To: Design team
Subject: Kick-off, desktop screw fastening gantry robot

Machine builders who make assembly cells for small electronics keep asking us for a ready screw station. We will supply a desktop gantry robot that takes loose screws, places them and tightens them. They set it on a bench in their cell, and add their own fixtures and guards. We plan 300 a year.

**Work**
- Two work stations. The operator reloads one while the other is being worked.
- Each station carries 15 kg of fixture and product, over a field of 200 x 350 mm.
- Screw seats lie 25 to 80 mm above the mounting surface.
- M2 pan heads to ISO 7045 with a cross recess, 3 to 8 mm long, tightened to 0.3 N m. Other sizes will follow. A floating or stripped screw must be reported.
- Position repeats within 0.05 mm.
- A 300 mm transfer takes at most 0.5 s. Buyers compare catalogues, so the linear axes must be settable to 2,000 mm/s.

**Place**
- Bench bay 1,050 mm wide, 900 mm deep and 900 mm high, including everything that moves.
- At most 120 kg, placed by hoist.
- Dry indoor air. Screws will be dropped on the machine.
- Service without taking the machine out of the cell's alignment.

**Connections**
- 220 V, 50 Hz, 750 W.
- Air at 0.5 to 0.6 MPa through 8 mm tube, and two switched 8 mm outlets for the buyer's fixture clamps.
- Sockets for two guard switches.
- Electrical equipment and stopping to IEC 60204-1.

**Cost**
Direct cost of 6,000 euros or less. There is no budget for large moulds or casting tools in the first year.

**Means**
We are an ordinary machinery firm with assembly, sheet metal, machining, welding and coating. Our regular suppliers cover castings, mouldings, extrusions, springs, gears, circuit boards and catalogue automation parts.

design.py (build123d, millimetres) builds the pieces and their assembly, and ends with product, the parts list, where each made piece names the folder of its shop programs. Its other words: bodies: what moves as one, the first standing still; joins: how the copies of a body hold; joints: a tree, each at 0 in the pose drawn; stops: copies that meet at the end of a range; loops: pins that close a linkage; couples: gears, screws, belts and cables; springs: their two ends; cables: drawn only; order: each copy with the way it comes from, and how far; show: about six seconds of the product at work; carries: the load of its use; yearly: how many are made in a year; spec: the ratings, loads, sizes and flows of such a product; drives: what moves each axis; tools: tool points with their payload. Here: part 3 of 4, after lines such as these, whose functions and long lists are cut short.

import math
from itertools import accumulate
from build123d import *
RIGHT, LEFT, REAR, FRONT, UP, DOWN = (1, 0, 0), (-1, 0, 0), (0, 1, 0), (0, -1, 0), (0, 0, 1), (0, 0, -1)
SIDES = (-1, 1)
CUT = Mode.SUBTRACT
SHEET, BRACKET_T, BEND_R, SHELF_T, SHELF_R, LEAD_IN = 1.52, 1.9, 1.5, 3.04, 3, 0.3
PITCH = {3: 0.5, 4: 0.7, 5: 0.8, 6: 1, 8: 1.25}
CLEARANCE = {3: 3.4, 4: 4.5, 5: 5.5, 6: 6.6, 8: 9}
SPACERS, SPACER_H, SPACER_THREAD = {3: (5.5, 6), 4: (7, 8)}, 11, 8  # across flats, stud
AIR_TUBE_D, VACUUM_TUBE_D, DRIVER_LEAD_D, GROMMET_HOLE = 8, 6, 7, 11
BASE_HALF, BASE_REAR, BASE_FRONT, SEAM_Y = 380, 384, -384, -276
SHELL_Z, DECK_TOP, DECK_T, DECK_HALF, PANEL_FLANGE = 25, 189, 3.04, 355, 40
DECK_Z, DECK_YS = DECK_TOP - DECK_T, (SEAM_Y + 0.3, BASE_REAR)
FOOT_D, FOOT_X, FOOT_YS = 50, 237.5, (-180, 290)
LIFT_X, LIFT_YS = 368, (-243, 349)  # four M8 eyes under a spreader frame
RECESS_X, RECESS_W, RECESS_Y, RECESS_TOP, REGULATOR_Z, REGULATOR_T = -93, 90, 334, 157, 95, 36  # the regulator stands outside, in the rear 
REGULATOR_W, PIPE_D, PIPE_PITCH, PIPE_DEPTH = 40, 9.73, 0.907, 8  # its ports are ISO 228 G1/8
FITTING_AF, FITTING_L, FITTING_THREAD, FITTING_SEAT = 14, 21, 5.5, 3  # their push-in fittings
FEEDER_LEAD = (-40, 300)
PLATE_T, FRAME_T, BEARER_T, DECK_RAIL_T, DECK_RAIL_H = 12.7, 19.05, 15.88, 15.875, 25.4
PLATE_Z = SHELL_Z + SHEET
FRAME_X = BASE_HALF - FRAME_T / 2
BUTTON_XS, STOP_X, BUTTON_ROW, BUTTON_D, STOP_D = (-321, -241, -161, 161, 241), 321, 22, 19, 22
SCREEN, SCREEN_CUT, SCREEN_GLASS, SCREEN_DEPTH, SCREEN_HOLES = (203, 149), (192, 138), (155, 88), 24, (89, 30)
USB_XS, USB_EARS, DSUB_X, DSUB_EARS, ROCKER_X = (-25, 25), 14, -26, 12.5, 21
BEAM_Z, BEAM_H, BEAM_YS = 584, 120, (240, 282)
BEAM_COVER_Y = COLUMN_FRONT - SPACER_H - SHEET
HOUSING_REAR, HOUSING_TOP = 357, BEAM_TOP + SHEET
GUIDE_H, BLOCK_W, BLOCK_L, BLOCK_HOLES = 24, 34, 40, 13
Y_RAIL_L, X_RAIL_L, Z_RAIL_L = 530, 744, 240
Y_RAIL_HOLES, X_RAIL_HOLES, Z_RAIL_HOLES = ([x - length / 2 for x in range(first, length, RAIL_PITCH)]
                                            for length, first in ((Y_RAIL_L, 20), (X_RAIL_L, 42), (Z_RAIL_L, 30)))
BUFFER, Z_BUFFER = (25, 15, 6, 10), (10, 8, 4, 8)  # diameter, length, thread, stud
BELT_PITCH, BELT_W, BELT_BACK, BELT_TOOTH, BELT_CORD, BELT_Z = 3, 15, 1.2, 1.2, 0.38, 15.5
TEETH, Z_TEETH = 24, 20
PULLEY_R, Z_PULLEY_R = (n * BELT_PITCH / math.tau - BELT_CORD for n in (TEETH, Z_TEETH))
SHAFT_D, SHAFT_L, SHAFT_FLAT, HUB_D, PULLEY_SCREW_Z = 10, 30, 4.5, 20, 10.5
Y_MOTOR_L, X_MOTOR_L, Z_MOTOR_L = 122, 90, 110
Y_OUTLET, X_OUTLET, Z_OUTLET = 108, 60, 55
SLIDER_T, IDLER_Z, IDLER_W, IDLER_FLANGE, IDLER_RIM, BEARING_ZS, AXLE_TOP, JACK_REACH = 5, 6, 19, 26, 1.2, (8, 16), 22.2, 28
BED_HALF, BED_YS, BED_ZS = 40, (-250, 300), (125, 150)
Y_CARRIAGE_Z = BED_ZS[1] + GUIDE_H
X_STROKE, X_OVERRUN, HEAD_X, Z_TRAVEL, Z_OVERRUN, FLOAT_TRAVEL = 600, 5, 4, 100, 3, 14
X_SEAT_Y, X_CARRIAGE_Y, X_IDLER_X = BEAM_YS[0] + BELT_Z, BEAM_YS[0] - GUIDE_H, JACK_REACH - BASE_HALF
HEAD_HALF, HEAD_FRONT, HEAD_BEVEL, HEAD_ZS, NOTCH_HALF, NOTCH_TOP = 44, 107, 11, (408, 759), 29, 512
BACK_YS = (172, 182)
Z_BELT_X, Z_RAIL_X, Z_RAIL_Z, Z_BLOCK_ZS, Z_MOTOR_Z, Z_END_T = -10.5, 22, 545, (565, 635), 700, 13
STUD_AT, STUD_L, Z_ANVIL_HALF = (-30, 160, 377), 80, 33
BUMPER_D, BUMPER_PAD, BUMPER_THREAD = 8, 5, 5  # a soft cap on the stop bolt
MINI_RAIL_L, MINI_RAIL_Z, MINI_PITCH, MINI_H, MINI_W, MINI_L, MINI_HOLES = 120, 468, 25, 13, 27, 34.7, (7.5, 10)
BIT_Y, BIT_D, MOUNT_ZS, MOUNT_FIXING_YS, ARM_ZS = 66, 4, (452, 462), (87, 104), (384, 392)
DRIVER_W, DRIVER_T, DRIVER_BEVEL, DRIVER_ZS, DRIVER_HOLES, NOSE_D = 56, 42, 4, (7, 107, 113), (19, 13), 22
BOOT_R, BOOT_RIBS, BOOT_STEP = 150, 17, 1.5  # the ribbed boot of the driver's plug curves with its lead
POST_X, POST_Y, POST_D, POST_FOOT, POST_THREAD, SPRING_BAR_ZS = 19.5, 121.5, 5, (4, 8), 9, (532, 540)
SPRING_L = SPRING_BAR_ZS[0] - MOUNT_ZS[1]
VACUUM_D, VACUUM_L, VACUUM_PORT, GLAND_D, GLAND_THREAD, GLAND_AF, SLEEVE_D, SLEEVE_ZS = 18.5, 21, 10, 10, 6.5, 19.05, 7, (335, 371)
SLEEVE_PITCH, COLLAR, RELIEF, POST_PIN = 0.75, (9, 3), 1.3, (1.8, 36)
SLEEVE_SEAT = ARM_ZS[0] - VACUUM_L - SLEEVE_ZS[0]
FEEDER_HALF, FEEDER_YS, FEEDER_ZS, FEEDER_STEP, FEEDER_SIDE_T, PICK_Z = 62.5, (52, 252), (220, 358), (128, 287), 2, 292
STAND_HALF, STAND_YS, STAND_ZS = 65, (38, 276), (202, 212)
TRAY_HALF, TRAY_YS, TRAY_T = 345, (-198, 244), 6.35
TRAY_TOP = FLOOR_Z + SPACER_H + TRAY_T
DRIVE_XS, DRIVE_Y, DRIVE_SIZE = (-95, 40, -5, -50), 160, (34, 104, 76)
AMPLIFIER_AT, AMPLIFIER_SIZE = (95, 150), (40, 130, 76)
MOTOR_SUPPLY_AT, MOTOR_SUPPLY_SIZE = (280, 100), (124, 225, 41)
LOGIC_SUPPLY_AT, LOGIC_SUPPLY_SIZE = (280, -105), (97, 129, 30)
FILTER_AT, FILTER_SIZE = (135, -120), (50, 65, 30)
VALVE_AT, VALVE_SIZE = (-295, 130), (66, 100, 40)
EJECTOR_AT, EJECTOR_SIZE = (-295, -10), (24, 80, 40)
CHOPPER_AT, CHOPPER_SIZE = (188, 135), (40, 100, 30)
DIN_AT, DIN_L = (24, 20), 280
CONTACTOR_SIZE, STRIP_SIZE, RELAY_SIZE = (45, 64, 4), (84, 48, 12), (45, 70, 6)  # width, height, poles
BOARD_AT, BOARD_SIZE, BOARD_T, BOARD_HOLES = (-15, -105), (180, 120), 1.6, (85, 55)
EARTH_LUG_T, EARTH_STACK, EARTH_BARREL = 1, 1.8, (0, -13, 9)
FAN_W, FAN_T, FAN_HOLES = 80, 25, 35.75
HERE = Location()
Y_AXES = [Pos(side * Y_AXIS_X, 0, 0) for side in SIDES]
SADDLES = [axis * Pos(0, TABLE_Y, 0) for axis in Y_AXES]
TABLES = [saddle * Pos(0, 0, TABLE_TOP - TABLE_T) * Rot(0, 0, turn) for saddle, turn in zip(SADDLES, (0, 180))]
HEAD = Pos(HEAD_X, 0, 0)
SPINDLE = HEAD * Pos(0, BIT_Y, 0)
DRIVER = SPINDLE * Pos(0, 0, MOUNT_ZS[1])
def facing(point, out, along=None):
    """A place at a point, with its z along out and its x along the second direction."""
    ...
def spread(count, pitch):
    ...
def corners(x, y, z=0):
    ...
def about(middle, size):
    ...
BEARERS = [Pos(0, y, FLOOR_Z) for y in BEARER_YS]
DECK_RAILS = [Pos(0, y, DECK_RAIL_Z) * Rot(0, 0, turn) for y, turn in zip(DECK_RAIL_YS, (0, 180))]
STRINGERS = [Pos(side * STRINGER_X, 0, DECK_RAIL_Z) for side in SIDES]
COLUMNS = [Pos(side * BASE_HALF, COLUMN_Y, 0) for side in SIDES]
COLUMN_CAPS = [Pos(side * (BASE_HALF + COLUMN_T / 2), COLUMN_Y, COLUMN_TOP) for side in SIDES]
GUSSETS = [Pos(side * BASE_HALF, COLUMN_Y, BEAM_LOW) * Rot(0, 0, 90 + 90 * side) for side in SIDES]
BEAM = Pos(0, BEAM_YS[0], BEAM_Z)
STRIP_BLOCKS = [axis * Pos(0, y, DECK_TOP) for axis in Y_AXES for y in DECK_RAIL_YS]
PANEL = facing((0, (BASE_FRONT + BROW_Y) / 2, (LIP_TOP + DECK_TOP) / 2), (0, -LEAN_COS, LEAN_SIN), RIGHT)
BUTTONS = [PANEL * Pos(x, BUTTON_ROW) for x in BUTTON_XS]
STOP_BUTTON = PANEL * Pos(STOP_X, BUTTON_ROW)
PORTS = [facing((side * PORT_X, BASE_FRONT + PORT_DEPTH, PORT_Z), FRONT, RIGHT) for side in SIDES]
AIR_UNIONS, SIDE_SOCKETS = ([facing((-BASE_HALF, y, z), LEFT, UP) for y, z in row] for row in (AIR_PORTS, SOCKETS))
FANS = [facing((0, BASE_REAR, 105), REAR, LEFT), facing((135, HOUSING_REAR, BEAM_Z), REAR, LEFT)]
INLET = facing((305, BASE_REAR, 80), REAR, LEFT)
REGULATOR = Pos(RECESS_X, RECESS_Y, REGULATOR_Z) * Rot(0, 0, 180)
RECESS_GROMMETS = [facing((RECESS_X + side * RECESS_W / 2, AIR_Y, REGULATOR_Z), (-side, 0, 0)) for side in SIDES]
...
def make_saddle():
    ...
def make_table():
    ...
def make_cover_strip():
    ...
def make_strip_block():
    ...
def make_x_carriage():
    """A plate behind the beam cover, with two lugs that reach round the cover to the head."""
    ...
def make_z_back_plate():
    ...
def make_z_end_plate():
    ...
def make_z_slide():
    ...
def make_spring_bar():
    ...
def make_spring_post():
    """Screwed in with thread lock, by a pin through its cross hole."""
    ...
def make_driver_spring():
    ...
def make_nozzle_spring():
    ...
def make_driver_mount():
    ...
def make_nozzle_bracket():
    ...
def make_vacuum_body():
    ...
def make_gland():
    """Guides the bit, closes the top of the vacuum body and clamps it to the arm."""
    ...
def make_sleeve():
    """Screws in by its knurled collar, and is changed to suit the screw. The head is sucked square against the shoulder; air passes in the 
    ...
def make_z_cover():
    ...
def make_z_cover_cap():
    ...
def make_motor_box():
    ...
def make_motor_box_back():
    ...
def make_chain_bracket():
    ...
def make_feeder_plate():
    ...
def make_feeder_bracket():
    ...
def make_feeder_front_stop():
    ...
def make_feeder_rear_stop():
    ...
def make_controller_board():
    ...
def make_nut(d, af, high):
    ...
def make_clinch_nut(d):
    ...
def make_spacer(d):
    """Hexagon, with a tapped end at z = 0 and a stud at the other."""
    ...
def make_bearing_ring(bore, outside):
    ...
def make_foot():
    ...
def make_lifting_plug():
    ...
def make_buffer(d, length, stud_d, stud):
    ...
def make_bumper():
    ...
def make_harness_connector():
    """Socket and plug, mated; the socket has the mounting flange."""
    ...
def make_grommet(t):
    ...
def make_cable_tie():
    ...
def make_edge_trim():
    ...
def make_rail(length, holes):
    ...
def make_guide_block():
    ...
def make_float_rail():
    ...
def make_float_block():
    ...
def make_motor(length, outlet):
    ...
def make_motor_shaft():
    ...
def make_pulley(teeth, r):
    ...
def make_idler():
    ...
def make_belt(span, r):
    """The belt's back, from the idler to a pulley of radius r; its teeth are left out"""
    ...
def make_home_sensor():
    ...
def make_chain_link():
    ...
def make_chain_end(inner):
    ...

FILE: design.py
# Bought: screwdriver

def driver_section(zs):
    x, y = DRIVER_W / 2, DRIVER_T / 2
    right = [(x - DRIVER_BEVEL, -y), (x, DRIVER_BEVEL - y), (x, y - DRIVER_BEVEL), (x - DRIVER_BEVEL, y)]
    prism(Plane.XY, right + [(-a, -b) for a, b in right], zs)


def make_driver_base():
    with BuildPart() as base:
        driver_section((0, DRIVER_ZS[0]))
        rounds(corners(*DRIVER_HOLES), 4, (0, DRIVER_ZS[0]), CUT)
    return base.part


def make_driver_case():
    with BuildPart() as case:
        driver_section(DRIVER_ZS[:2])
    return case.part


def make_driver_cap():
    top = DRIVER_ZS[2]
    with BuildPart() as cap:
        driver_section(DRIVER_ZS[1:])
        rounds([HERE], 16, (top, top + 7))
    return cap.part


def make_driver_plug_ring():
    top = DRIVER_ZS[2]
    with BuildPart() as ring:
        turned([(16, top), (21, top), (21, top + 6), (19, top + 6.6), (16, top + 6.6)])
    return ring.part


def make_driver_plug():
    top = DRIVER_ZS[2] + 7
    with BuildPart() as plug:
        turned([(0, top), (20, top), (20, top + 7), (13, BOOT[0].position.Z), (0, BOOT[0].position.Z)])
        with BuildSketch(Plane(BOOT[0])):
            Circle(5.5)
        revolve(axis=Axis(BOOT[0].position + Vector(BOOT_R, 0, 0), REAR), revolution_arc=BOOT_RIBS * BOOT_STEP)
        rounds(BOOT[1:], 13, (-2.5, 0))
    return plug.part


def make_driver_nose():
    with BuildPart() as nose:
        turned([(0, 0), (NOSE_D, 0), (NOSE_D, -23), (NOSE_D - 2, -24), (15, -24), (15, -32), (10.04, -32), (10.04, -4), (0, -4)])
    return nose.part


def make_driver_spindle():
    with BuildPart() as spindle:
        turned([(0, -4), (10, -4), (10, -42), (8, -44), (BIT_D, -44), (BIT_D, -20), (0, -20)])
        block((1, 3), (-2, 2), (-26, -20))  # drives the flat of the bit
    return spindle.part


def make_bit():
    tip = SLEEVE_ZS[0] + 2 - MOUNT_ZS[1]
    neck = SLEEVE_ZS[1] + FLOAT_TRAVEL - MOUNT_ZS[1]  # air passes the thin end at any float
    with BuildPart() as bit:
        turned([(0, -20), (BIT_D, -20), (BIT_D, neck + 2), (3, neck), (3, tip + 2.5), (0.6, tip), (0, tip)])
        block((1, 3), (-2, 2), (-26, -20), CUT)
        for x, y, _ in corners(1.3, 1.3):  # cross point
            block(about(x, 2), about(y, 2), (tip, tip + 4), CUT)
    return bit.part


def make_nozzle_fitting():
    with BuildPart() as fitting:
        turned([(2.5, -4), (5, -4), (5, 0), (10, 0), (10, 11), (8.5, 12), (6.1, 12), (6.1, 4), (2.5, 4)])
    return fitting.part


# Bought: screw feeder

FEEDER_OUTLINE = [(FEEDER_YS[0], FEEDER_ZS[0]), (FEEDER_YS[1], FEEDER_ZS[0]), (FEEDER_YS[1], FEEDER_ZS[1], 8), (FEEDER_STEP[0], FEEDER_ZS[1], 7),
                  FEEDER_STEP, (FEEDER_YS[0], FEEDER_STEP[1], 2)]
FEEDER_SIDE_SCREWS = [facing((0, y, z), RIGHT) for y, z in ((229, 351), (192, 350), (138, 350), (137, 297), (104, 280), (61, 248), (98, 228), (232, 228), (246, 245))]


def make_feeder_body():
    half, (front, rear), (step_y, step_z) = FEEDER_HALF - FEEDER_SIDE_T, FEEDER_YS, FEEDER_STEP
    with BuildPart() as body:
        prism(Plane.YZ, FEEDER_OUTLINE, (-half, half))
        block((-52, 52), (step_y + 14, rear - 40), (FEEDER_ZS[1] - 45, FEEDER_ZS[1]), CUT, r=4)  # hopper
        block((-12, 16), (step_y, step_y + 12), (step_z, step_z + 15), CUT)  # the rail comes out
        block((-15, 15), (front, front + 6), (step_z - 28, step_z), CUT)
        rounds(FEEDER_FEET, 14, (STAND_ZS[1], FEEDER_ZS[0]))
        rounds(FEEDER_FEET, FEEDER_SCREWS.d, (STAND_ZS[1], FEEDER_ZS[0]), CUT)
        rounds(FEEDER_SIDE_SCREWS, 5, about(0, 2 * FEEDER_HALF + 2))
        rounds([facing((x, front, 238), FRONT) for x in spread(3, 28)], 7, (0, 2))
    return body.part


def make_feeder_side():
    with BuildPart() as plate:
        prism(Plane.YZ, FEEDER_OUTLINE, about(0, FEEDER_SIDE_T))
        rounds(FEEDER_SIDE_SCREWS, 5, about(0, FEEDER_SIDE_T), CUT)
        with BuildSketch(Plane.YZ):
            with Locations((228, 254), (228, 304), (180, 304)):
                with GridLocations(12, 15, 3, 3):
                    Rectangle(2.5, 8)
            with Locations((62, 277)):
                SlotOverall(9, 3.5, rotation=90)
        extrude(amount=FEEDER_SIDE_T, both=True, mode=CUT)
    return plate.part


def make_feeder_lid():
    top = FEEDER_ZS[1]
    with BuildPart() as lid:
        block((-59, 59), (FEEDER_STEP[0] + 7, FEEDER_YS[1] - 32), (top, top + 2), r=3)
        rounds([(-14, 200)], 16, (top, top + 2), CUT)
    return lid.part


def make_feeder_escapement():
    """The rail with its hold-down, the four-hole disc and the plate at the pick point."""
    front, (step_y, step_z) = FEEDER_YS[0], FEEDER_STEP
    with BuildPart() as escapement:
        block((-22, 22), (front - 1, BIT_Y + 30), (step_z, PICK_Z - 1), r=3)
        block((-14.5, 14.5), (front + 1, front + 6), (step_z - 27, step_z))
        block((-4.5, 4.5), (front, front + 5), (step_z - 13, step_z), CUT)
        rounds([facing((side * 8, front + 1, step_z - 21), FRONT) for side in SIDES], 6, (0, 2))
        rounds([facing((side * 10, front + 1, step_z - 6), REAR) for side in SIDES], 3, (0, 4), CUT)
        rounds([(HEAD_X, BIT_Y + 12)], 30, (step_z, PICK_Z))
        with Locations((HEAD_X, BIT_Y + 12, PICK_Z)):
            with PolarLocations(12, 4):
                Hole(1.2, 4)
        block((-6, 6), (BIT_Y + 28, step_y), (step_z, PICK_Z + 3))
        block((4, 20), (BIT_Y + 32, step_y - 4), (step_z, step_z + 18))
        rounds([(12, step_y - 12)], 7, (step_z, step_z + 25))
    return escapement.part


def make_feeder_sensor():
    with BuildPart() as sensor:
        block((-5, 5), (-5, 5), (0, 8), r=1)
        rounds([facing((0, 0, 4), RIGHT)], 4, (-6, 6))
    return sensor.part


def make_feeder_keypad():
    with BuildPart() as keypad:
        block((-22, 22), (-17, 17), (0, 0.8), r=1.5)
        block((-15, 15), (-1, 13), (0, 0.8), CUT)
        rounds([(x, -10) for x in spread(3, 14)], 7, (0, 1.2))
    return keypad.part


def make_feeder_counter():
    with BuildPart() as counter:
        block((-15, 15), (-1, 13), (0, 0.6))
    return counter.part


# Bought: controls and sockets, with the panel's face at z = 0

def make_button():
    with BuildPart() as button:
        turned([(0, -30), (17, -30), (17, -14), (BUTTON_D, -14), (BUTTON_D, 0), (25, 0), (25, 1), (21, 2.5), (17, 2.5), (17, -2), (0, -2)])
    return button.part


def make_button_cap():
    with BuildPart() as cap:
        turned([(0, -2), (16.4, -2), (16.4, 2), (14, 2.8), (0, 3)])
    return cap.part


def make_stop_body():
    with BuildPart() as body:
        turned([(0, -42), (21, -42), (21, -14), (STOP_D, -14), (STOP_D, 0), (31, 0), (31, 11), (28, 13), (10, 13), (10, 4), (0, 4)])
    return body.part


def make_stop_head():
    with BuildPart() as head:
        turned([(0, 6), (10, 6), (10, 13), (20, 13), (20, 16), (38, 16), (38, 24), (35, 28), (26, 30), (0, 31)])
        with BuildSketch(Plane.XY.offset(16)):  # flutes for the twist that releases it
            with PolarLocations(19.6, 24):
                Circle(1.2)
        extrude(amount=12, mode=CUT)
    return head.part


def make_screen():
    with BuildPart() as screen:
        block(about(0, SCREEN[0]), about(0, SCREEN[1]), (0, 6), r=3)
        chamfer(screen.edges().group_by(Axis.Z)[-1], 2)
        block(about(0, SCREEN_CUT[0] - 1), about(0, SCREEN_CUT[1] - 1), (-SCREEN_DEPTH, 0))
        block(about(0, 174), about(0, 118), (5.4, 6), CUT, r=3)
        block(about(0, SCREEN_GLASS[0]), about(0, SCREEN_GLASS[1]), (3, 6), CUT)
        rounds(corners(*SCREEN_HOLES, -SCREEN_DEPTH), 4, (0, 10), CUT)
    return screen.part


def make_screen_glass():
    with BuildPart() as glass:
        block(about(0, SCREEN_GLASS[0]), about(0, SCREEN_GLASS[1]), (3, 4.5))
    return glass.part


def make_screen_clamp():
    with BuildPart() as clamp:
        block((-6, 12), (-8, 8), (-SCREEN_DEPTH - 2, -SCREEN_DEPTH))
        block((9, 12), (-8, 8), (-SCREEN_DEPTH, -SHEET))
        rounds([HERE], CLEARANCE[4], (-SCREEN_DEPTH - 2, 0), CUT)
    return clamp.part


def make_usb_socket():
    with BuildPart() as socket:
        block((-18, 18), (-5.5, 5.5), (-8, -SHEET), r=4)
        block((-9, 9), (-5.5, 5.5), (-28, -SHEET))
        block(about(0, 14.5), about(0, 7.4), (-SHEET, 0.3))
        block(about(0, 12.5), about(0, 5.1), (-9, 0.3), CUT)  # USB type A
        block(about(0, 11), (0.3, 2.1), (-9, -0.5))
        rounds([(side * USB_EARS, 0) for side in SIDES], 3, (-8, 0), CUT)
    return socket.part


def make_dsub_socket():
    with BuildPart() as socket:
        block((-15.5, 15.5), (-6.3, 6.3), (-7, -SHEET), r=1)
        prism(Plane.XY, [(-7.3, -4, 2), (7.3, -4, 2), (8.6, 4, 2), (-8.6, 4, 2)], (-16, 4.5))
        rounds([(x, y) for count, y in ((5, 1.4), (4, -1.4)) for x in spread(count, 2.77)], 1.1, (0, 4.5), CUT)
        rounds([(side * DSUB_EARS, 0) for side in SIDES], 3, (-7, 0), CUT)
    return socket.part


def make_rocker_body():
    with BuildPart() as body:
        block(about(0, 31), about(0, 25.5), (0, 2), r=1)
        block(about(0, 27.3), about(0, 21.8), (-22, 0))
        prism(Plane.XZ, [(-14.5, -SHEET), (-13, -8), (13, -8), (14.5, -SHEET)], (-3, 3))  # barbs
        for side in SIDES:
            block((side * 11.5, side * 12.6), (-4, 4), (-18, -0.5), CUT)
        block(about(0, 22), about(0, 19), (0.5, 2), CUT)
    return body.part


def make_rocker():
    with BuildPart() as rocker:
        prism(Plane.XZ, [(-10.8, 0.5), (10.8, 0.5), (10.8, 6), (0, 3.5), (-10.8, 3)], about(0, 18.6))
    return rocker.part


def make_air_union():
    with BuildPart() as union:
        hexagon(17, (0, 4))
        rounds([HERE], 14, (-18, 9))
        rounds([HERE], AIR_TUBE_D, (-18, 9), CUT)
    return union.part


def make_side_socket():
    with BuildPart() as socket:
        turned([(0, -12), (16, -12), (16, 0), (19, 0), (19, 2), (16, 2), (16, 8), (13, 8), (13, 0), (0, 0)])
        rounds(corners(2.5, 2.5), 1.5, (0, 6))
    return socket.part


def make_mains_inlet():
    with BuildPart() as inlet:
        block((-25, 25), (-17, 17), (0, 3), r=5)
        block(about(0, 27), about(0, 31), (-24, 0))
        prism(Plane.XY, [(-12, -3), (12, -3), (12, 8), (7, 13), (-7, 13), (-12, 8)], (-14, 3), CUT)
        for x, y in ((-7, 3), (0, 7), (7, 3)):
            block(about(x, 2), about(y, 4), (-14, -1))
        block((-11, 11), (-14, -6), (3, 4))  # fuse drawer
        cleared(INLET_SCREWS, at=INLET)
    return inlet.part


def make_fan():
    zs = (-SHEET - FAN_T, -SHEET)
    with BuildPart() as fan:
        block(about(0, FAN_W), about(0, FAN_W), zs, r=4)
        rounds([HERE], FAN_W - 4, zs, CUT)
        rounds([HERE], 32, (zs[0], zs[1] - 3))
        with Locations(*[Rot(0, 0, k * 360 / 7) * Pos(26.5, 0, sum(zs) / 2) * Rot(50, 0, 0) for k in range(7)]):
            Box(24, 20, 1.2)
        rounds(corners(FAN_HOLES, FAN_HOLES), 4, zs, CUT)
    return fan.part


def make_fan_guard():
    with BuildPart() as guard:
        with BuildSketch():
            for r in range(38, 7, -6):
                Circle(r)
                Circle(r - 1.6, mode=CUT)
            for angle in (45, -45):
                Rectangle(2 * math.sqrt(2) * FAN_HOLES, 2, rotation=angle)
            with Locations(*corners(FAN_HOLES, FAN_HOLES)):
                Circle(4.2)
                Circle(2.25, mode=CUT)
        extrude(amount=1.6)
    return guard.part


# Bought: units inside the base

def make_tray_unit(size, fins=0):
    width, length, height = size
    with BuildPart() as unit:
        block(about(0, width), about(0, length), (0, height - 6), r=1.5)
        block(about(0, min(width - 8, 60)), about(0, length - 8), (0, height))
        block(about(0, 20), about(0, length + 4 * UNIT_LUG_HOLE), (0, UNIT_LUG_T), r=3)
        for y in spread(fins, 10):
            block((-width / 2, 3 - width / 2), about(y, 6), (UNIT_LUG_T, height), CUT)
        rounds([(0, side * (length / 2 + UNIT_LUG_HOLE)) for side in SIDES], 4.8, (0, UNIT_LUG_T), CUT)
    return unit.part


def make_din_rail():
    right = [(13.5, 0), (13.5, 6.5), (17.5, 6.5), (17.5, 7.5), (12.5, 7.5), (12.5, 1)]  # EN 60715 TH35-7.5
    with BuildPart() as rail:
        prism(Plane.YZ, right + [(-y, z) for y, z in right[::-1]], about(0, DIN_L))
        cleared(DIN_SCREWS, at=DIN_RAIL)
    return rail.part


def make_din_unit(width, height, poles):
    with BuildPart() as unit:
        block(about(0, width), (-29, 29), (4.5, height - 12))
        block(about(0, width), (-15, 15), (8, height))
        block(about(0, width), (-17.5, 17.5), (6.5, 7.5), CUT)
        block(about(0, width), (-16.9, 16.9), (4.5, 6.5), CUT)
        rounds([(x, side * 22, height - 12) for x in spread(poles, width / poles) for side in SIDES], 4.4, (0, -2), CUT)
    return unit.part


def make_earth_lug():
    with BuildPart() as lug:
        rounds([HERE], 9, (0, EARTH_LUG_T))
        block((-2.5, 2.5), (EARTH_BARREL[1], 0), (0, EARTH_LUG_T))
        rounds([EARTH_BARREL[:2]], 5, (0, EARTH_BARREL[2]))
        rounds([HERE], 4.3, (0, EARTH_LUG_T), CUT)
    return lug.part


def make_lock_washer():
    with BuildPart() as washer:
        turned([(4.3, EARTH_LUG_T), (8, EARTH_LUG_T), (8, EARTH_STACK), (4.3, EARTH_STACK)])
    return washer.part


def make_regulator():
    with BuildPart() as regulator:
        block(about(0, REGULATOR_W), (-REGULATOR_T, 0), (-13, 13), r=3)
        rounds([(0, -REGULATOR_T / 2)], 28, (-55, 0))  # filter bowl
        rounds([(0, -REGULATOR_T / 2)], 8, (-65, 0))  # drain cock
        rounds([(0, -REGULATOR_T / 2)], 24, (0, 48))  # knob
        rounds([facing((0, -REGULATOR_T, 0), FRONT)], 26, (0, 12))  # gauge
        rounds(seen(REGULATOR_SCREWS.places, REGULATOR), 4, (0, -10), CUT)
        rounds(seen(REGULATOR_PORTS, REGULATOR), PIPE_D, (0, -PIPE_DEPTH), CUT)
    return regulator.part


def make_regulator_fitting():
    with BuildPart() as fitting:
        hexagon(FITTING_AF, (0, FITTING_L / 2))
        rounds([HERE], FITTING_AF - 0.5, (0, FITTING_L))
        rounds([HERE], PIPE_D, (0, -FITTING_THREAD))
        rounds([HERE], AIR_TUBE_D, (FITTING_SEAT, FITTING_L), CUT)
        rounds([HERE], AIR_TUBE_D - 3, (FITTING_SEAT, -FITTING_THREAD), CUT)
    return fitting.part


def under(screws, depth):
    """Places on the axes of a set of screws, so far under their heads and facing the other way."""
    return [place * Pos(0, 0, -depth) * Rot(180, 0, 0) for place in screws.places]


def behind(places):
    return [place * Pos(0, 0, -SHEET) * Rot(180, 0, 0) for place in places]


def copies(piece, places):
    return [place * piece for place in places]


if __name__ == "__main__":
    guide_block, clinch_nut, spacer, button_cap = make_guide_block(), make_clinch_nut(4), make_spacer(4), make_button_cap()
    keypad_place = facing((27, FEEDER_STEP[0], 332), FRONT, RIGHT)
    assembly = Compound(children=[
        Pos(0, 0, PLATE_Z) * make_base_plate(),  # Base plate-1
        *copies(make_foot(), [Pos(side * FOOT_X, y) for side in SIDES for y in FOOT_YS]),  # Foot
        Pos(-FRAME_X, 0) * make_left_frame(),  # Left frame-1
        Pos(FRAME_X, 0) * make_right_frame(),  # Right frame-1
        *copies(make_bed_bearer(), BEARERS),  # Bed bearer
        *copies(make_deck_rail(), DECK_RAILS),  # Deck rail
        Pos(-BASE_HALF, 0) * make_left_panel(),  # Left panel-1
        Pos(BASE_HALF, 0) * make_right_panel(),  # Right panel-1
        Pos(-BASE_HALF, 0) * make_left_corner_panel(),  # Left corner panel-1
        Pos(BASE_HALF, 0) * make_right_corner_panel(),  # Right corner panel-1
        HERE * make_rear_panel(),  # Rear panel-1
        HERE * make_regulator_recess(),  # Regulator recess-1
        *copies(make_stringer(), STRINGERS),  # Deck stringer
        Pos(0, 0, DECK_Z) * make_centre_deck(),  # Centre deck-1
        *copies(make_side_deck(), [Pos(0, 0, DECK_TOP) * Rot(0, 180, 0), Pos(0, 0, DECK_Z)]),  # Side deck
        Pos(*FEEDER_LEAD, DECK_TOP) * make_grommet(DECK_T),  # Deck grommet-1
        *copies(clinch_nut, under(DECK_SIDE_SCREWS, DECK_T + SHEET)),  # Panel clinch nut
        *copies(make_clinch_nut(3), under(INLET_SCREWS, 3 + SHEET)),  # Inlet clinch nut
        *copies(make_clinch_nut(3), under(CHAIN_SCREWS, 2 + SHEET)[:2]),  # Chain clinch nut
        *copies(clinch_nut, under(CONSOLE_SCREWS, DECK_RAIL_T + SHEET)),  # Console clinch nut
        *copies(make_lifting_plug(), [Pos(side * LIFT_X, y, DECK_Z) for side in SIDES for y in LIFT_YS]),  # Lifting plug
        *copies(make_air_union(), AIR_UNIONS),  # Air union
        *copies(make_nut(14, 17, 4), behind(AIR_UNIONS)),  # Air union nut
        *copies(make_side_socket(), SIDE_SOCKETS),  # Side socket
        *copies(make_nut(16, 19, 3), behind(SIDE_SOCKETS)),  # Side socket nut
        INLET * make_mains_inlet(),  # Mains inlet-1
        *copies(make_fan(), FANS),  # Fan
        *copies(make_fan_guard(), FANS),  # Fan guard
        REGULATOR * make_regulator(),  # Air regulator-1
        *copies(make_regulator_fitting(), REGULATOR_PORTS),  # Regulator fitting

        Pos(0, 0, TRAY_TOP) * make_tray(),  # Electrical tray-1
        *copies(spacer, under(TRAY_SCREWS, TRAY_T)),  # Tray spacer
        *copies(make_spacer(3), under(BOARD_SCREWS, BOARD_T)),  # Board spacer
        BOARD * make_controller_board(),  # Controller board-1
        *copies(make_tray_unit(DRIVE_SIZE, 9), [Pos(x, DRIVE_Y, TRAY_TOP) for x in DRIVE_XS]),  # Stepper drive
        Pos(*AMPLIFIER_AT, TRAY_TOP) * make_tray_unit(AMPLIFIER_SIZE, 11),  # Servo amplifier-1
        Pos(*MOTOR_SUPPLY_AT, TRAY_TOP) * make_tray_unit(MOTOR_SUPPLY_SIZE),  # 48 V power supply-1
        Pos(*LOGIC_SUPPLY_AT, TRAY_TOP) * make_tray_unit(LOGIC_SUPPLY_SIZE),  # 24 V power supply-1
        Pos(*FILTER_AT, TRAY_TOP) * make_tray_unit(FILTER_SIZE),  # Mains filter-1
        Pos(*VALVE_AT, TRAY_TOP) * make_tray_unit(VALVE_SIZE),  # Valve manifold-1
        Pos(*EJECTOR_AT, TRAY_TOP) * make_tray_unit(EJECTOR_SIZE),  # Vacuum ejector-1
        Pos(*CHOPPER_AT, TRAY_TOP) * make_tray_unit(CHOPPER_SIZE, 9),  # Braking chopper-1
        DIN_RAIL * make_din_rail(),  # DIN rail-1
        *copies(make_din_unit(*CONTACTOR_SIZE), CONTACTORS),  # Contactor
        TERMINALS * make_din_unit(*STRIP_SIZE),  # Terminal strip-1
        RELAY * make_din_unit(*RELAY_SIZE),  # Safety relay-1
        *copies(make_earth_lug(), TRAY_EARTHS + PANEL_EARTHS),  # Earth lug
        *copies(make_lock_washer(), TRAY_EARTHS + PANEL_EARTHS),  # Earth lock washer
        *copies(make_nut(4, 7, 3.2), [place * Pos(0, 0, EARTH_STACK) for place in PANEL_EARTHS]),  # Earth nut

        HERE * make_console_face(),  # Console face-1
        HERE * make_left_cheek(),  # Left cheek-1
        HERE * make_right_cheek(),  # Right cheek-1
        Pos(0, 0, SHELL_Z) * make_console_floor(),  # Console floor-1
        PORTS[0] * make_usb_plate(),  # USB plate-1
        PORTS[1] * make_power_plate(),  # Power plate-1
        *copies(make_button(), BUTTONS),  # Push button
        *copies(make_nut(BUTTON_D, 22, 3), behind(BUTTONS)),  # Button nut
        BUTTONS[0] * button_cap,  # Reset cap-1
        *copies(button_cap, [BUTTONS[1], BUTTONS[4]]),  # Start cap
        BUTTONS[2] * button_cap,  # Retry cap-1
        BUTTONS[3] * button_cap,  # Stop cap-1
        STOP_BUTTON * make_stop_body(),  # Emergency stop-1
        STOP_BUTTON * make_stop_head(),  # Emergency stop head-1
        *copies(make_nut(STOP_D, 27, 5), behind([STOP_BUTTON])),  # Emergency stop nut
        PANEL * make_screen(),  # Touch screen-1
        PANEL * make_screen_glass(),  # Screen display-1
        *copies(make_screen_clamp(), [PANEL * Pos(x, y) * Rot(0, 0, 180 * (x < 0)) for x, y, _ in corners(*SCREEN_HOLES)]),  # Screen clamp
        *copies(make_usb_socket(), [PORTS[0] * Pos(x, 0) for x in USB_XS]),  # USB socket
        PORTS[1] * Pos(DSUB_X, 0) * make_dsub_socket(),  # Debug socket-1
        PORTS[1] * Pos(ROCKER_X, 0) * make_rocker_body(),  # Power switch-1
        PORTS[1] * Pos(ROCKER_X, 0) * make_rocker(),  # Power rocker-1

        COLUMNS[0] * make_left_column(),  # Left column-1
        COLUMNS[1] * make_right_column(),  # Right column-1
        *copies(make_column_cap(), COLUMN_CAPS),  # Column cap
        *copies(make_gusset(), GUSSETS),  # Gusset
        BEAM * make_beam(),  # Beam-1
        Pos(0, BEAM_COVER_Y, BEAM_Z) * make_beam_cover(),  # Beam cover-1
        *copies(spacer, under(BEAM_COVER_SCREWS, SHEET)),  # Cover spacer
        HERE * make_beam_housing(),  # Beam housing-1
        HERE * make_beam_guard(),  # Beam guard-1
        CONNECTOR * make_harness_connector(),  # Harness connector-1
        *copies(make_edge_trim(), EDGE_TRIMS),  # Edge trim
        *copies(make_housing_end(), [Pos(side * (BASE_HALF - 0.5 - SHEET / 2), HOUSING_REAR, BEAM_Z) for side in SIDES]),  # Housing end

        *copies(make_rail(Y_RAIL_L, Y_RAIL_HOLES), Y_RAILS),  # Y rail
        *copies(make_rail(X_RAIL_L, X_RAIL_HOLES), X_RAILS),  # X rail
        Z_RAIL * make_rail(Z_RAIL_L, Z_RAIL_HOLES),  # Z rail-1
        *copies(guide_block, Y_BLOCKS),  # Y guide block
        *copies(guide_block, X_BLOCKS),  # X guide block
        *copies(guide_block, Z_BLOCKS),  # Z guide block
        *copies(make_motor(Y_MOTOR_L, Y_OUTLET), MOTORS[:2]),  # Y motor
        MOTORS[2] * make_motor(X_MOTOR_L, X_OUTLET),  # X motor-1
        MOTORS[3] * make_motor(Z_MOTOR_L, Z_OUTLET),  # Z motor-1
        *copies(make_motor_shaft(), MOTORS[:2]),  # Y motor shaft
        MOTORS[2] * make_motor_shaft(),  # X motor shaft-1
        MOTORS[3] * make_motor_shaft(),  # Z motor shaft-1
        *copies(make_pulley(TEETH, PULLEY_R), MOTORS[:3]),  # Pulley
        MOTORS[3] * make_pulley(Z_TEETH, Z_PULLEY_R),  # Z pulley-1
        *copies(make_belt(Y_SPAN, PULLEY_R), IDLERS[:2]),  # Y belt
        IDLERS[2] * make_belt(X_SPAN, PULLEY_R),  # X belt-1
        IDLERS[3] * make_belt(Z_SPAN, Z_PULLEY_R),  # Z belt-1
        *copies(make_idler(), IDLERS),  # Idler
        *copies(make_idler_axle(), IDLERS),  # Idler axle
        *copies(make_idler_slider(), IDLERS),  # Idler slider
        *copies(make_bearing_ring(8, 10.6), [idler * Pos(0, 0, z) for idler in IDLERS for z in BEARING_ZS]),  # Bearing inner ring
        *copies(make_bearing_ring(10.7, 16), [idler * Pos(0, 0, z) for idler in IDLERS for z in BEARING_ZS]),  # Bearing outer ring
        *copies(make_belt_clamp(), JAWS),  # Belt clamp
        *copies(make_home_sensor(), SENSORS),  # Home sensor
        *copies(make_home_flag(), FLAGS[:2] + FLAGS[3:]),  # Home flag
        FLAGS[2] * make_x_home_flag(),  # X home flag-1
        *copies(make_stop_block(), STOP_BLOCKS),  # Stop block
        *copies(make_buffer(*BUFFER), BUFFERS),  # Buffer
        Z_STOP_BLOCK * make_z_stop_block(),  # Z stop block-1
        Z_STOP_BLOCK * BUFFER_SEAT * make_buffer(*Z_BUFFER),  # Z buffer-1

        *copies(make_y_bed(), Y_AXES),  # Y bed
        *copies(make_y_motor_plate(), MOTORS[:2]),  # Y motor plate
        *copies(make_y_end_plate(), [axis * Pos(0, BED_YS[0], BED_ZS[1]) for axis in Y_AXES]),  # Y end plate
        *copies(make_y_carriage(), [saddle * Pos(0, 0, Y_CARRIAGE_Z) for saddle in SADDLES]),  # Y carriage plate
        *copies(make_y_anvil(), JAWS[:2]),  # Y anvil
        *copies(make_saddle(), SADDLES),  # Saddle
        *copies(make_table(), TABLES),  # Table
        *copies(make_cover_strip(), Y_AXES),  # Cover strip
        *copies(make_strip_block(), STRIP_BLOCKS),  # Strip block

        HEAD * Pos(0, X_CARRIAGE_Y, BEAM_Z) * make_x_carriage(),  # X carriage plate-1
        JAWS[2] * make_x_anvil(),  # X anvil-1
        HEAD * make_z_back_plate(),  # Z back plate-1
        HEAD * Pos(0, BACK_YS[0], HEAD_ZS[0]) * make_z_end_plate(),  # Z end plate-1
        HEAD * Pos(*STUD_AT[:2], HEAD_ZS[0] - 4.7) * make_nut(5, 8, 4.7),  # Stop bolt nut-1
        HEAD * Pos(STUD_AT) * Pos(0, 0, STUD_L) * make_bumper(),  # Stop bolt bumper-1
        HEAD * make_z_cover(),  # Z cover-1
        HEAD * Pos(0, 0, HEAD_ZS[1]) * make_z_cover_cap(),  # Z cover cap-1
        HEAD * make_motor_box(),  # Motor box-1
        HEAD * make_motor_box_back(),  # Motor box back-1
        *copies(make_grommet(SHEET), GROMMETS + RECESS_GROMMETS),  # Grommet
        *copies(make_cable_tie(), TIES),  # Cable tie
        HEAD * make_chain_bracket(),  # Chain bracket-1
        *copies(clinch_nut, under(CHAIN_BRACKET_SCREWS, SHELF_T + SHEET)),  # Box clinch nut
        CHAIN_ANCHOR * make_chain_end(True),  # Chain anchor-1
        *copies(make_chain_link(), LINKS),  # Chain link
        CHAIN_END * make_chain_end(False),  # Chain end-1
        HEAD * make_z_slide(),  # Z slide-1
        JAWS[3] * make_z_anvil(),  # Z anvil-1
        MINI_RAIL * make_float_rail(),  # Float rail-1
        *copies(make_float_block(), MINI_BLOCKS),  # Float block
        HEAD * make_spring_bar(),  # Float bar-1
        *copies(make_spring_post(), POSTS),  # Float post
        POSTS[0] * make_driver_spring(),  # Driver spring-1
        POSTS[1] * make_nozzle_spring(),  # Nozzle spring-1
        HEAD * make_driver_mount(),  # Driver mount-1
        DRIVER * make_driver_base(),  # Driver base-1
        DRIVER * make_driver_case(),  # Driver case-1
        DRIVER * make_driver_cap(),  # Driver cap-1
        DRIVER * make_driver_plug_ring(),  # Driver plug ring-1
        DRIVER * make_driver_plug(),  # Driver plug-1
        DRIVER * make_driver_nose(),  # Driver nose-1
        DRIVER * make_driver_spindle(),  # Driver spindle-1
        DRIVER * make_bit(),  # Bit-1
        HEAD * make_nozzle_bracket(),  # Nozzle bracket-1
        VACUUM_BODY * make_vacuum_body(),  # Vacuum body-1
        SPINDLE * Pos(0, 0, ARM_ZS[1]) * make_gland(),  # Bit guide-1
        SPINDLE * Pos(0, 0, SLEEVE_ZS[0]) * make_sleeve(),  # Nozzle sleeve-1
        NOZZLE_FITTING * make_nozzle_fitting(),  # Nozzle fitting-1

        *copies(make_feeder_bracket(), UPRIGHTS),  # Feeder bracket
        Pos(0, 0, STAND_ZS[0]) * make_feeder_plate(),  # Feeder plate-1
        Pos(0, STAND_YS[0], STAND_ZS[1]) * make_feeder_front_stop(),  # Feeder front stop-1
        Pos(0, FEEDER_YS[1], STAND_ZS[1]) * make_feeder_rear_stop(),  # Feeder rear stop-1
        HERE * make_feeder_body(),  # Feeder body-1
        *copies(make_feeder_side(), [Pos(side * (FEEDER_HALF - FEEDER_SIDE_T / 2), 0) for side in SIDES]),  # Feeder side
        HERE * make_feeder_lid(),  # Feeder lid-1
        HERE * make_feeder_escapement(),  # Feeder escapement-1
        *copies(make_feeder_sensor(), [Pos(side * 28, BIT_Y - 4, FEEDER_STEP[1]) for side in SIDES]),  # Feeder sensor
        keypad_place * make_feeder_keypad(),  # Feeder keypad-1
        keypad_place * make_feeder_counter(),  # Feeder counter-1

        *BED_DOWELS.copies(),  # Bed dowel
        *COLUMN_DOWELS.copies(),  # Column dowel
        *BEAM_DOWELS.copies(),  # Beam dowel
        *HEAD_DOWELS.copies(),  # Head dowel
        *SADDLE_DOWELS.copies(),  # Saddle dowel
        *TABLE_DOWELS.copies(),  # Table dowel
        *BASE_SCREWS.copies(),  # Base screw
        *BEARER_SCREWS.copies(),  # Bearer screw
        *DECK_RAIL_SCREWS.copies(),  # Deck rail screw
        *STRINGER_SCREWS.copies(),  # Stringer screw
        *PANEL_SCREWS.copies(),  # Panel screw
        *REAR_SCREWS.copies(),  # Rear panel screw
        *DECK_END_SCREWS.copies(),  # Deck end screw
        *DECK_SIDE_SCREWS.copies(),  # Deck side screw
        *CONSOLE_SCREWS.copies(),  # Console screw
        *CONSOLE_FLOOR_SCREWS.copies(),  # Console floor screw
        *SCREEN_SCREWS.copies(),  # Screen screw
        *USB_SCREWS.copies(),  # USB screw
        *DSUB_SCREWS.copies(),  # D-sub screw
        *COLUMN_BOLTS.copies(),  # Column bolt
        *BEAM_BOLTS.copies(),  # Beam bolt
        *CAP_SCREWS.copies(),  # Column cap screw
        *GUSSET_SIDE_SCREWS.copies(),  # Gusset side screw
        *GUSSET_TOP_SCREWS.copies(),  # Gusset top screw
        *BEAM_COVER_SCREWS.copies(),  # Beam cover screw
        *HOUSING_TOP_SCREWS.copies(),  # Housing top screw
        *HOUSING_LOW_SCREWS.copies(),  # Housing lower screw
        *GUARD_SCREWS.copies(),  # Beam guard screw
        *FAN_SCREWS.copies(),  # Fan screw
        *INLET_SCREWS.copies(),  # Inlet screw
        *REGULATOR_SCREWS.copies(),  # Regulator screw
        *TRAY_SCREWS.copies(),  # Tray screw
        *UNIT_SCREWS.copies(),  # Unit screw, thread lock
        *DIN_SCREWS.copies(),  # DIN rail screw
        *EARTH_SCREWS.copies(),  # Earth screw
        *EARTH_STUDS.copies(),  # Earth stud
        *BOARD_SCREWS.copies(),  # Board screw
        *BED_SCREWS.copies(),  # Bed screw
        *Y_RAIL_SCREWS.copies(),  # Y rail screw
        *X_RAIL_SCREWS.copies(),  # X rail screw
        *Z_RAIL_SCREWS.copies(),  # Z rail screw
        *BLOCK_SCREWS.copies(),  # Block screw
        *MOTOR_SCREWS.copies(),  # Motor screw
        *PULLEY_SCREWS.copies(),  # Pulley set screw, thread lock
        *AXLE_SCREWS.copies(),  # Axle screw, thread lock
        *SLIDER_SCREWS.copies(),  # Slider screw
        *JACK_SCREWS.copies(),  # Jack screw
        *X_JACK_SCREW.copies(),  # X jack screw
        *Y_JAW_SCREWS.copies(),  # Y belt clamp screw
        *JAW_SET_SCREWS.copies(),  # Belt clamp screw
        *X_ANVIL_SCREWS.copies(),  # X anvil screw
        *Z_ANVIL_SCREWS.copies(),  # Z anvil screw
        *SENSOR_SCREWS.copies(),  # Sensor screw
        *FLAG_SCREWS.copies(),  # Flag screw
        *STOP_SCREWS.copies(),  # Stop block screw
        *Z_STOP_SCREWS.copies(),  # Z stop screw
        *Y_END_SCREWS.copies(),  # Y end plate screw
        *Y_MOTOR_PLATE_SCREWS.copies(),  # Y motor plate screw
        *SADDLE_SCREWS.copies(),  # Saddle screw
        *TABLE_SCREWS.copies(),  # Table screw
        *STRIP_BLOCK_SCREWS.copies(),  # Strip block screw
        *STRIP_FRONT_SCREWS.copies(),  # Strip front screw
        *STRIP_REAR_SCREWS.copies(),  # Strip rear screw
        *BACK_PLATE_SCREWS.copies(),  # Back plate screw
        *Z_END_SCREWS.copies(),  # Z end plate screw
        *STOP_BOLT.copies(),  # Stop bolt
        *Z_COVER_SCREWS.copies(),  # Z cover screw
        *BOX_SCREWS.copies(),  # Motor box screw
        *CHAIN_BRACKET_SCREWS.copies(),  # Chain bracket screw, thread lock
        *CHAIN_SCREWS.copies(),  # Chain screw
        *CONNECTOR_SCREWS.copies(),  # Connector screw
        *MINI_RAIL_SCREWS.copies(),  # Float rail screw
        *MINI_BLOCK_SCREWS.copies(),  # Float block screw
        *SPRING_BAR_SCREWS.copies(),  # Spring bar screw
        *POST_SCREWS.copies(),  # Post screw, thread lock
        *DRIVER_SCREWS.copies(),  # Driver screw
        *UPRIGHT_SCREWS.copies(),  # Feeder plate screw
        *STAND_SCREWS.copies(),  # Feeder bracket screw
        *FRONT_STOP_SCREWS.copies(),  # Front stop screw
        *REAR_STOP_SCREWS.copies(),  # Rear stop screw
        *FEEDER_SCREWS.copies(),  # Feeder hold-down screw
        *FEEDER_CLAMP_SCREW.copies(),  # Feeder clamp screw, thread lock
    ])


# Pieces

def made(material, finish, *names, **more):
    return {name: {"folder": name.lower().replace(" ", "_"), "material": material, "finish": finish, **more} for name in names}


def bought(what, material, finish, grams, threads=(), **more):
    return {"bought": what, "material": material, "finish": finish, "grams": grams, **({"threads": list(threads)} if threads else {}), **more}


def thread(d, start, end, male=False, pitch=None):
    return {"male": male, "d": d, "pitch": pitch or PITCH[d], "from": start, "to": end}


def threads_at(points, d, zs, **how):
    return [thread(d, (x, y, zs[0]), (x, y, zs[1]), **how) for x, y, *_ in points]


ALUMINIUM, STEEL, HARD, STAINLESS = "aluminium 6061-T6", "steel DC01", "bearing steel 100Cr6", "stainless steel 303"
WHITE, BLACK, ANODISED = "#eeeff1 paint", "#222324 paint", "black anodised"
CENTRE = [(0, 0)]
Y_GUIDE, X_GUIDE, Z_GUIDE = (f"linear guide EG15, rail EGR15U x {length} with blocks EGH15SA" for length in (Y_RAIL_L, X_RAIL_L, Z_RAIL_L))
FLOAT_GUIDE = f"linear guide MGN12, rail x {MINI_RAIL_L} with blocks MGN12C"
LONG_SHAFT = f"shaft {SHAFT_D} x {SHAFT_L} with two flats, on 6200 bearings"
Y_STEPPER = f"closed-loop stepper motor NEMA 23, 3 N m, 48 V 4 A, with 1000-line encoder; {LONG_SHAFT}"
X_STEPPER = f"closed-loop stepper motor NEMA 23, 2.2 N m, 48 V 4 A, with 1000-line encoder; {LONG_SHAFT}"
Z_STEPPER = f"closed-loop stepper motor NEMA 23, 1.2 N m, 48 V 4 A, with 1000-line encoder and 24 V power-off brake 1 N m; {LONG_SHAFT}"
# Each run is tensioned to half of the axis's peak force; the steel cords are allowed 500 N
BELT = "toothed belt HTD 3M x 15, 3 mm pitch, polyurethane with steel cords"
Y_BELT, X_BELT = (f"{BELT}, cut {round(2 * span / BELT_PITCH + TEETH)} teeth long, both ends in the clamp" for span in (Y_SPAN, X_SPAN))
SCREWDRIVER = "servo screwdriver 48 V 150 W, 0.1 to 0.9 N m, 3000 rpm, with encoder and PH0 bit"
FEEDER = "rotary-disc feeder for M1 to M5 fasteners, 24 V 10 W, 200 ml, with light barrier"
CHAIN = "cable chain 15 x 30, R52, with end brackets"
PUSH_BUTTON, EMERGENCY_STOP = "push button 19 mm, 2 NO, 24 V 2 A, with nut", "emergency stop button 22 mm, 2 NC, 24 V 3 A, with nut"
TOUCH_SCREEN, POWER_SWITCH = "7 inch touch screen 800 x 480, 24 V 6 W", "rocker switch KCD4, two poles, 250 V 16 A"
HUB_THREADS = [thread(4, *[(d / 2 * x, d / 2 * y, PULLEY_SCREW_Z) for d in (SHAFT_D, HUB_D)]) for x, y, _ in (RIGHT, REAR)]
BLOCK_THREADS = threads_at([(0, side * BLOCK_HOLES) for side in SIDES], 4, (GUIDE_H, GUIDE_H - 6.5))

PIECES = {
    **made(ALUMINIUM, "aluminium", "Base plate", "Left frame", "Right frame", "Bed bearer", "Deck rail", "Deck stringer", "Gusset", "Idler slider", "Belt clamp",
           "Stop block", "Y bed", "Y motor plate", "Y end plate", "Y carriage plate", "Y anvil", "Saddle", "X carriage plate", "X anvil", "Z back plate",
           "Z slide", "Z anvil", "Z stop block", "Float bar", "Feeder plate", "Feeder front stop", "Feeder rear stop"),
    **made(ALUMINIUM, "aluminium", "Z end plate", threads=threads_at([(STUD_AT[0], STUD_AT[1] - BACK_YS[0])], 5, (0, Z_END_T))),
    **made(ALUMINIUM, ANODISED, "Left column", "Right column", "Beam", "Table", "Strip block"),
    **made("aluminium 5052-H32", ANODISED, "Centre deck", "Side deck", "Column cap"),
    **made("aluminium 5052-H32", "aluminium", "Electrical tray"),
    **made(STEEL, WHITE, "Left panel", "Right panel", "Rear panel", "Console face", "Left cheek", "Right cheek", "Console floor", "USB plate", "Power plate",
           "Left corner panel", "Right corner panel", "Regulator recess", "Beam cover", "Cover strip", "Z cover", "Z cover cap", "Motor box", "Motor box back"),
    **made(STEEL, BLACK, "Beam housing", "Beam guard", "Housing end", "Chain bracket", "Feeder bracket"),
    **made(STEEL, "zinc steel", "Home flag", "X home flag"),
    **made(ALUMINIUM, "aluminium", "Driver mount", threads=threads_at([(POST_X, POST_Y)], POST_FOOT[0], MOUNT_ZS)),
    **made(ALUMINIUM, "aluminium", "Nozzle bracket", threads=threads_at([(-POST_X, POST_Y)], POST_FOOT[0], (MOUNT_ZS[1], MOUNT_ZS[1] - POST_FOOT[1] - 1.5))),
    **made(STAINLESS, "stainless steel", "Idler axle"),
    **made(STAINLESS, "stainless steel", "Float post", threads=threads_at(CENTRE, POST_FOOT[0], (-RELIEF, -POST_FOOT[1]), male=True)
           + threads_at(CENTRE, POST_SCREWS.d, (SPRING_L - FLOAT_TRAVEL, SPRING_L - FLOAT_TRAVEL - POST_THREAD))),
    **made(STAINLESS, "stainless steel", "Nozzle sleeve",
           threads=threads_at(CENTRE, SLEEVE_D, (SLEEVE_SEAT + RELIEF, SLEEVE_ZS[1] - SLEEVE_ZS[0]), male=True, pitch=SLEEVE_PITCH)),
    **made(STAINLESS, "stainless steel", "Vacuum body", threads=threads_at(CENTRE, GLAND_D, (0, -GLAND_THREAD), pitch=1)
           + threads_at(CENTRE, SLEEVE_D, (-VACUUM_L, -13.3), pitch=SLEEVE_PITCH)),
    **made("brass C360", "brass", "Bit guide", threads=threads_at(CENTRE, GLAND_D, (-6, -13), male=True, pitch=1)),
    **made("spring steel", "blackened steel", "Driver spring", "Nozzle spring"),
    **made("FR4", "green plastic", "Controller board"),
    **{screws.name: {"bought": screws.kind} for screws in Screws.sets},
    **{name: {"bought": "CLINCH M4"} for name in ("Panel clinch nut", "Console clinch nut", "Box clinch nut")},
    **{name: {"bought": "CLINCH M3"} for name in ("Inlet clinch nut", "Chain clinch nut")},
    "Earth nut": {"bought": "ISO4032 M4"},
    "Stop bolt nut": {"bought": "ISO4032 M5"},
    **{dowels.name: {"bought": f"ISO2338 {dowels.d}x{dowels.length}"} for dowels in Dowels.sets},
    **{name: bought(f"hexagon spacer M{d} x {SPACER_H}, male and female", "brass C360", "chrome", grams,
                    threads_at(CENTRE, d, (0, SPACER_THREAD)) + threads_at(CENTRE, d, (SPACER_H, SPACER_H + SPACERS[d][1]), male=True))
       for name, d, grams in (("Tray spacer", 4, 4), ("Board spacer", 3, 2), ("Cover spacer", 4, 4))},
    "Bearing inner ring": {"bought": "BEARING 688"},
    "Bearing outer ring": {"bought": "BEARING 688"},
    "Foot": bought("rubber machine foot 50 x 26 with M8 stud", "rubber", "black rubber", 70, threads_at(CENTRE, 8, (PLATE_Z, PLATE_Z + 12), male=True)),
    "Lifting plug": bought("ultra-low head screw M8x12", STAINLESS, "stainless steel", 7, threads_at(CENTRE, 8, (0, -12), male=True)),

    **{name: bought(f"rubber buffer {d} x {length} with M{stud_d} stud, 70 Shore A", "rubber", "black rubber", grams, threads_at(CENTRE, stud_d, (0, -stud), male=True))
       for name, (d, length, stud_d, stud), grams in (("Buffer", BUFFER, 16), ("Z buffer", Z_BUFFER, 2))},
    "Stop bolt bumper": bought("urethane bumper 8 x 10 with M5 insert", "TPU", "black rubber", 1, threads_at(CENTRE, STOP_BOLT.d, (-BUMPER_THREAD, 0))),
    "Harness connector": bought("modular keyed connector, plug and socket, four inserts of 250 V 10 A and a coupling for 6 mm tube", "PBT-GF30", "black plastic", 25),
    "Grommet": bought("rubber grommet 8.5 x 11", "rubber", "black rubber", 0.5),
    "Deck grommet": bought("rubber grommet 8.5 x 11 for 3 mm plate", "rubber", "black rubber", 0.6),
    "Cable tie": bought("cable tie 2.5 x 100", "PA6", "black plastic", 0.2),
    "Edge trim": bought("clip-on rubber edge trim for 1 to 2 mm sheet, 30 long", "rubber", "black rubber", 1),
    "Y rail": bought(Y_GUIDE, HARD, "steel", 650),
    "X rail": bought(X_GUIDE, HARD, "steel", 925),
    "Z rail": bought(Z_GUIDE, HARD, "steel", 300),
    "Y guide block": bought(Y_GUIDE, HARD, "steel", 90, BLOCK_THREADS),
    "X guide block": bought(X_GUIDE, HARD, "steel", 90, BLOCK_THREADS),
    "Z guide block": bought(Z_GUIDE, HARD, "steel", 90, BLOCK_THREADS),
    "Float rail": bought(FLOAT_GUIDE, HARD, "steel", 78),
    "Float block": bought(FLOAT_GUIDE, HARD, "steel", 34, threads_at(corners(*MINI_HOLES), 3, (MINI_H, MINI_H - 4))),
    "Y motor": bought(Y_STEPPER, STEEL, BLACK, 1550),
    "X motor": bought(X_STEPPER, STEEL, BLACK, 1150),
    "Z motor": bought(Z_STEPPER, STEEL, BLACK, 1250),
    "Y motor shaft": bought(Y_STEPPER, "steel C45", "steel", 42),
    "X motor shaft": bought(X_STEPPER, "steel C45", "steel", 42),
    "Z motor shaft": bought(Z_STEPPER, "steel C45", "steel", 42),
    "Pulley": bought(f"timing pulley HTD 3M, {TEETH} teeth, bore {SHAFT_D}", ALUMINIUM, "aluminium", 20, HUB_THREADS),
    "Z pulley": bought(f"timing pulley HTD 3M, {Z_TEETH} teeth, bore {SHAFT_D}", ALUMINIUM, "aluminium", 14, HUB_THREADS),
    "Idler": bought(f"toothed idler pulley HTD 3M, {TEETH} teeth, bored 16 for two 688 bearings", ALUMINIUM, "aluminium", 10),
    "Y belt": bought(Y_BELT, "TPU", "black rubber", 45),
    "X belt": bought(X_BELT, "TPU", "black rubber", 55),
    "Z belt": bought(f"{BELT}, moulded endless, 570 long", "TPU", "black rubber", 22),
    "Home sensor": bought("slotted photoelectric home switch, 5 mm slot, 24 V", "PC", "black plastic", 3),
    "Chain anchor": bought(CHAIN, "PA6", "black plastic", 4),
    "Chain link": bought(CHAIN, "PA6", "black plastic", 6),
    "Chain end": bought(CHAIN, "PA6", "black plastic", 4),
    "Driver base": bought(SCREWDRIVER, ALUMINIUM, BLACK, 45, threads_at(corners(*DRIVER_HOLES), 4, (0, DRIVER_ZS[0]))),
    "Driver case": bought(SCREWDRIVER, ALUMINIUM, "#7fc241 paint", 650),
    "Driver cap": bought(SCREWDRIVER, ALUMINIUM, BLACK, 40),
    "Driver plug ring": bought(SCREWDRIVER, "brass C360", "chrome", 8),
    "Driver plug": bought(SCREWDRIVER, "PA6", "black plastic", 12),
    "Driver nose": bought(SCREWDRIVER, "steel C45", "steel", 65),
    "Driver spindle": bought(SCREWDRIVER, "steel C45", "steel", 22),
    "Bit": bought(SCREWDRIVER, "tool steel O1", "steel", 8),
    "Nozzle fitting": bought("push-in fitting M5 for 6 mm tube", "brass C360", "brass", 5, threads_at(CENTRE, 5, (0, -4), male=True)),
    "Feeder body": bought(FEEDER, "stainless steel 304", "#d6d7d8 paint", 2100, threads_at(FEEDER_FEET, FEEDER_SCREWS.d, (STAND_ZS[1], FEEDER_ZS[0]))),
    "Feeder side": bought(FEEDER, STEEL, BLACK, 330),
    "Feeder lid": bought(FEEDER, "acrylic", "#b4b7b6 plastic", 24),
    "Feeder escapement": bought(FEEDER, "stainless steel 304", "stainless steel", 160),
    "Feeder sensor": bought(FEEDER, "ABS", "#2456c0 plastic", 2),
    "Feeder keypad": bought(FEEDER, "PC", "#2456c0 plastic", 1),
    "Feeder counter": bought(FEEDER, "PC", "#d8453c plastic", 1),
    "Push button": bought(PUSH_BUTTON, STAINLESS, "stainless steel", 22, threads_at(CENTRE, BUTTON_D, (0, -14), male=True, pitch=1)),
    "Button nut": bought("panel nut M19x1", "brass C360", "chrome", 3, threads_at(CENTRE, BUTTON_D, (0, 3), pitch=1)),
    "Reset cap": bought(PUSH_BUTTON, "PC", "#f2ae00 plastic", 1),
    "Start cap": bought(PUSH_BUTTON, "PC", "#2fa866 plastic", 1),
    "Retry cap": bought(PUSH_BUTTON, "PC", "#1490ee plastic", 1),
    "Stop cap": bought(PUSH_BUTTON, "PC", "#c0202a plastic", 1),
    "Emergency stop": bought(EMERGENCY_STOP, "PA6", "#f5b914 plastic", 35,
                             threads_at(CENTRE, STOP_D, (0, -14), male=True, pitch=1) + threads_at(CENTRE, 10, (13, 4), pitch=1)),
    "Emergency stop head": bought(EMERGENCY_STOP, "PA6", "#d8322c plastic", 15, threads_at(CENTRE, 10, (13, 6), male=True, pitch=1)),
    "Emergency stop nut": bought("panel nut M22x1", "PA6", "black plastic", 2, threads_at(CENTRE, STOP_D, (0, 5), pitch=1)),
    "Touch screen": bought(TOUCH_SCREEN, "ABS", "#5c5d60 plastic", 600, threads_at(corners(*SCREEN_HOLES), 4, (-SCREEN_DEPTH, 10 - SCREEN_DEPTH))),
    "Screen display": bought(TOUCH_SCREEN, "PC", "#6f8cf5 plastic", 50),
    "Screen clamp": bought("panel fixing bracket for a 7 inch screen", STEEL, "zinc steel", 6),
    "USB socket": bought("panel USB-A socket with lead", "PVC", "black plastic", 12, threads_at([(side * USB_EARS, 0) for side in SIDES], 3, (-SHEET, -8))),
    "Debug socket": bought("D-sub socket DE-9", "PBT-GF30", "#1c55b0 plastic", 8, threads_at([(side * DSUB_EARS, 0) for side in SIDES], 3, (-SHEET, -7))),
    "Power switch": bought(POWER_SWITCH, "PA6", "black plastic", 14),
    "Power rocker": bought(POWER_SWITCH, "PC", "#d0222a plastic", 2),
    "Air union": bought(f"push-in bulkhead union M14x1 for {AIR_TUBE_D} mm tube", "brass C360", "chrome", 24, threads_at(CENTRE, 14, (0, -18), male=True, pitch=1)),
    "Air union nut": bought("panel nut M14x1", "brass C360", "chrome", 3, threads_at(CENTRE, 14, (0, 4), pitch=1)),
    "Side socket": bought("circular socket GX16, 4 pins", "zinc", "chrome", 12, threads_at(CENTRE, 16, (0, -12), male=True, pitch=1)),
    "Side socket nut": bought("panel nut M16x1", "brass C360", "chrome", 3, threads_at(CENTRE, 16, (0, 3), pitch=1)),
    "Mains inlet": bought("mains inlet IEC 60320 C14 with fuse 250 V 6.3 A", "PA6", "black plastic", 20),
    "Fan": bought("fan 80 x 25, 24 V 2 W, with M4 inserts", "PBT-GF30", "black plastic", 80, threads_at(corners(FAN_HOLES, FAN_HOLES), 4, (-SHEET, -12))),
    "Fan guard": bought("wire finger guard 80", STEEL, "chrome", 18),
    "Air regulator": bought("filter regulator G1/8 with gauge, 0.05 to 0.7 MPa", "zinc", "grey paint", 180,
                            [thread(4, (x, 0, 0), (x, -8.4, 0)) for x in (-10, 10)]
                            + [thread(PIPE_D, tuple(port.position), tuple((port * Pos(0, 0, -PIPE_DEPTH)).position), pitch=PIPE_PITCH) for port in seen(REGULATOR_PORTS, REGULATOR)]),
    "Regulator fitting": bought(f"push-in fitting G1/8 with sealing ring, for {AIR_TUBE_D} mm tube", "brass C360", "chrome", 16,
                                threads_at(CENTRE, PIPE_D, (0, -FITTING_THREAD), male=True, pitch=PIPE_PITCH)),
    "Stepper drive": bought("closed-loop stepper driver, 24 to 80 V, 6 A peak", ALUMINIUM, BLACK, 280),
    "Servo amplifier": bought("servo amplifier 24 to 70 V, 10 A peak, with torque and angle control over RS-485", ALUMINIUM, "grey paint", 450),
    "48 V power supply": bought("enclosed power supply 220 V to 48 V 10.4 A, 500 W", ALUMINIUM, "aluminium", 950),
    "24 V power supply": bought("enclosed power supply 220 V to 24 V 4.5 A, 100 W", ALUMINIUM, "aluminium", 340),
    "Mains filter": bought("mains filter 250 V 10 A", STEEL, "zinc steel", 130),
    "Valve manifold": bought("manifold with four solenoid valves, three 3/2 and one 2/2 for blow-off, normally closed, 24 V 2.5 W", ALUMINIUM, "aluminium", 520),
    "Vacuum ejector": bought("vacuum ejector -85 kPa with blow-off port, filter and 24 V vacuum switch", "PBT-GF30", "grey plastic", 110),
    "DIN rail": bought(f"DIN rail TH35-7.5 x {DIN_L}", STEEL, "zinc steel", 60),
    "Contactor": bought("contactor, coil 24 V 3 W, 20 A at 48 V DC, with mirror contact and DIN rail clip", "PA6", "grey plastic", 230),
    "Safety relay": bought("safety relay 24 V 2 W, two channels, monitored reset, instant and off-delayed contacts of 6 A, with DIN rail clip", "PA6", "#f5c400 plastic", 220),
    "Braking chopper": bought("shunt regulator 53 V with a 6 ohm 50 W resistor", ALUMINIUM, "aluminium", 200),
    "Terminal strip": bought("terminal blocks, 12 ways, 24 A, clip on DIN rail", "PA6", "#9aa0a6 plastic", 120),
    "Earth lug": bought("ring terminal M4", "copper", "tin", 2),
    "Earth lock washer": bought("serrated lock washer DIN 6798 M4", "spring steel", "zinc steel", 0.2),
}


# Joints and motion

def named(name, *numbers):
    return [f"{name}-{n}" for n in numbers]
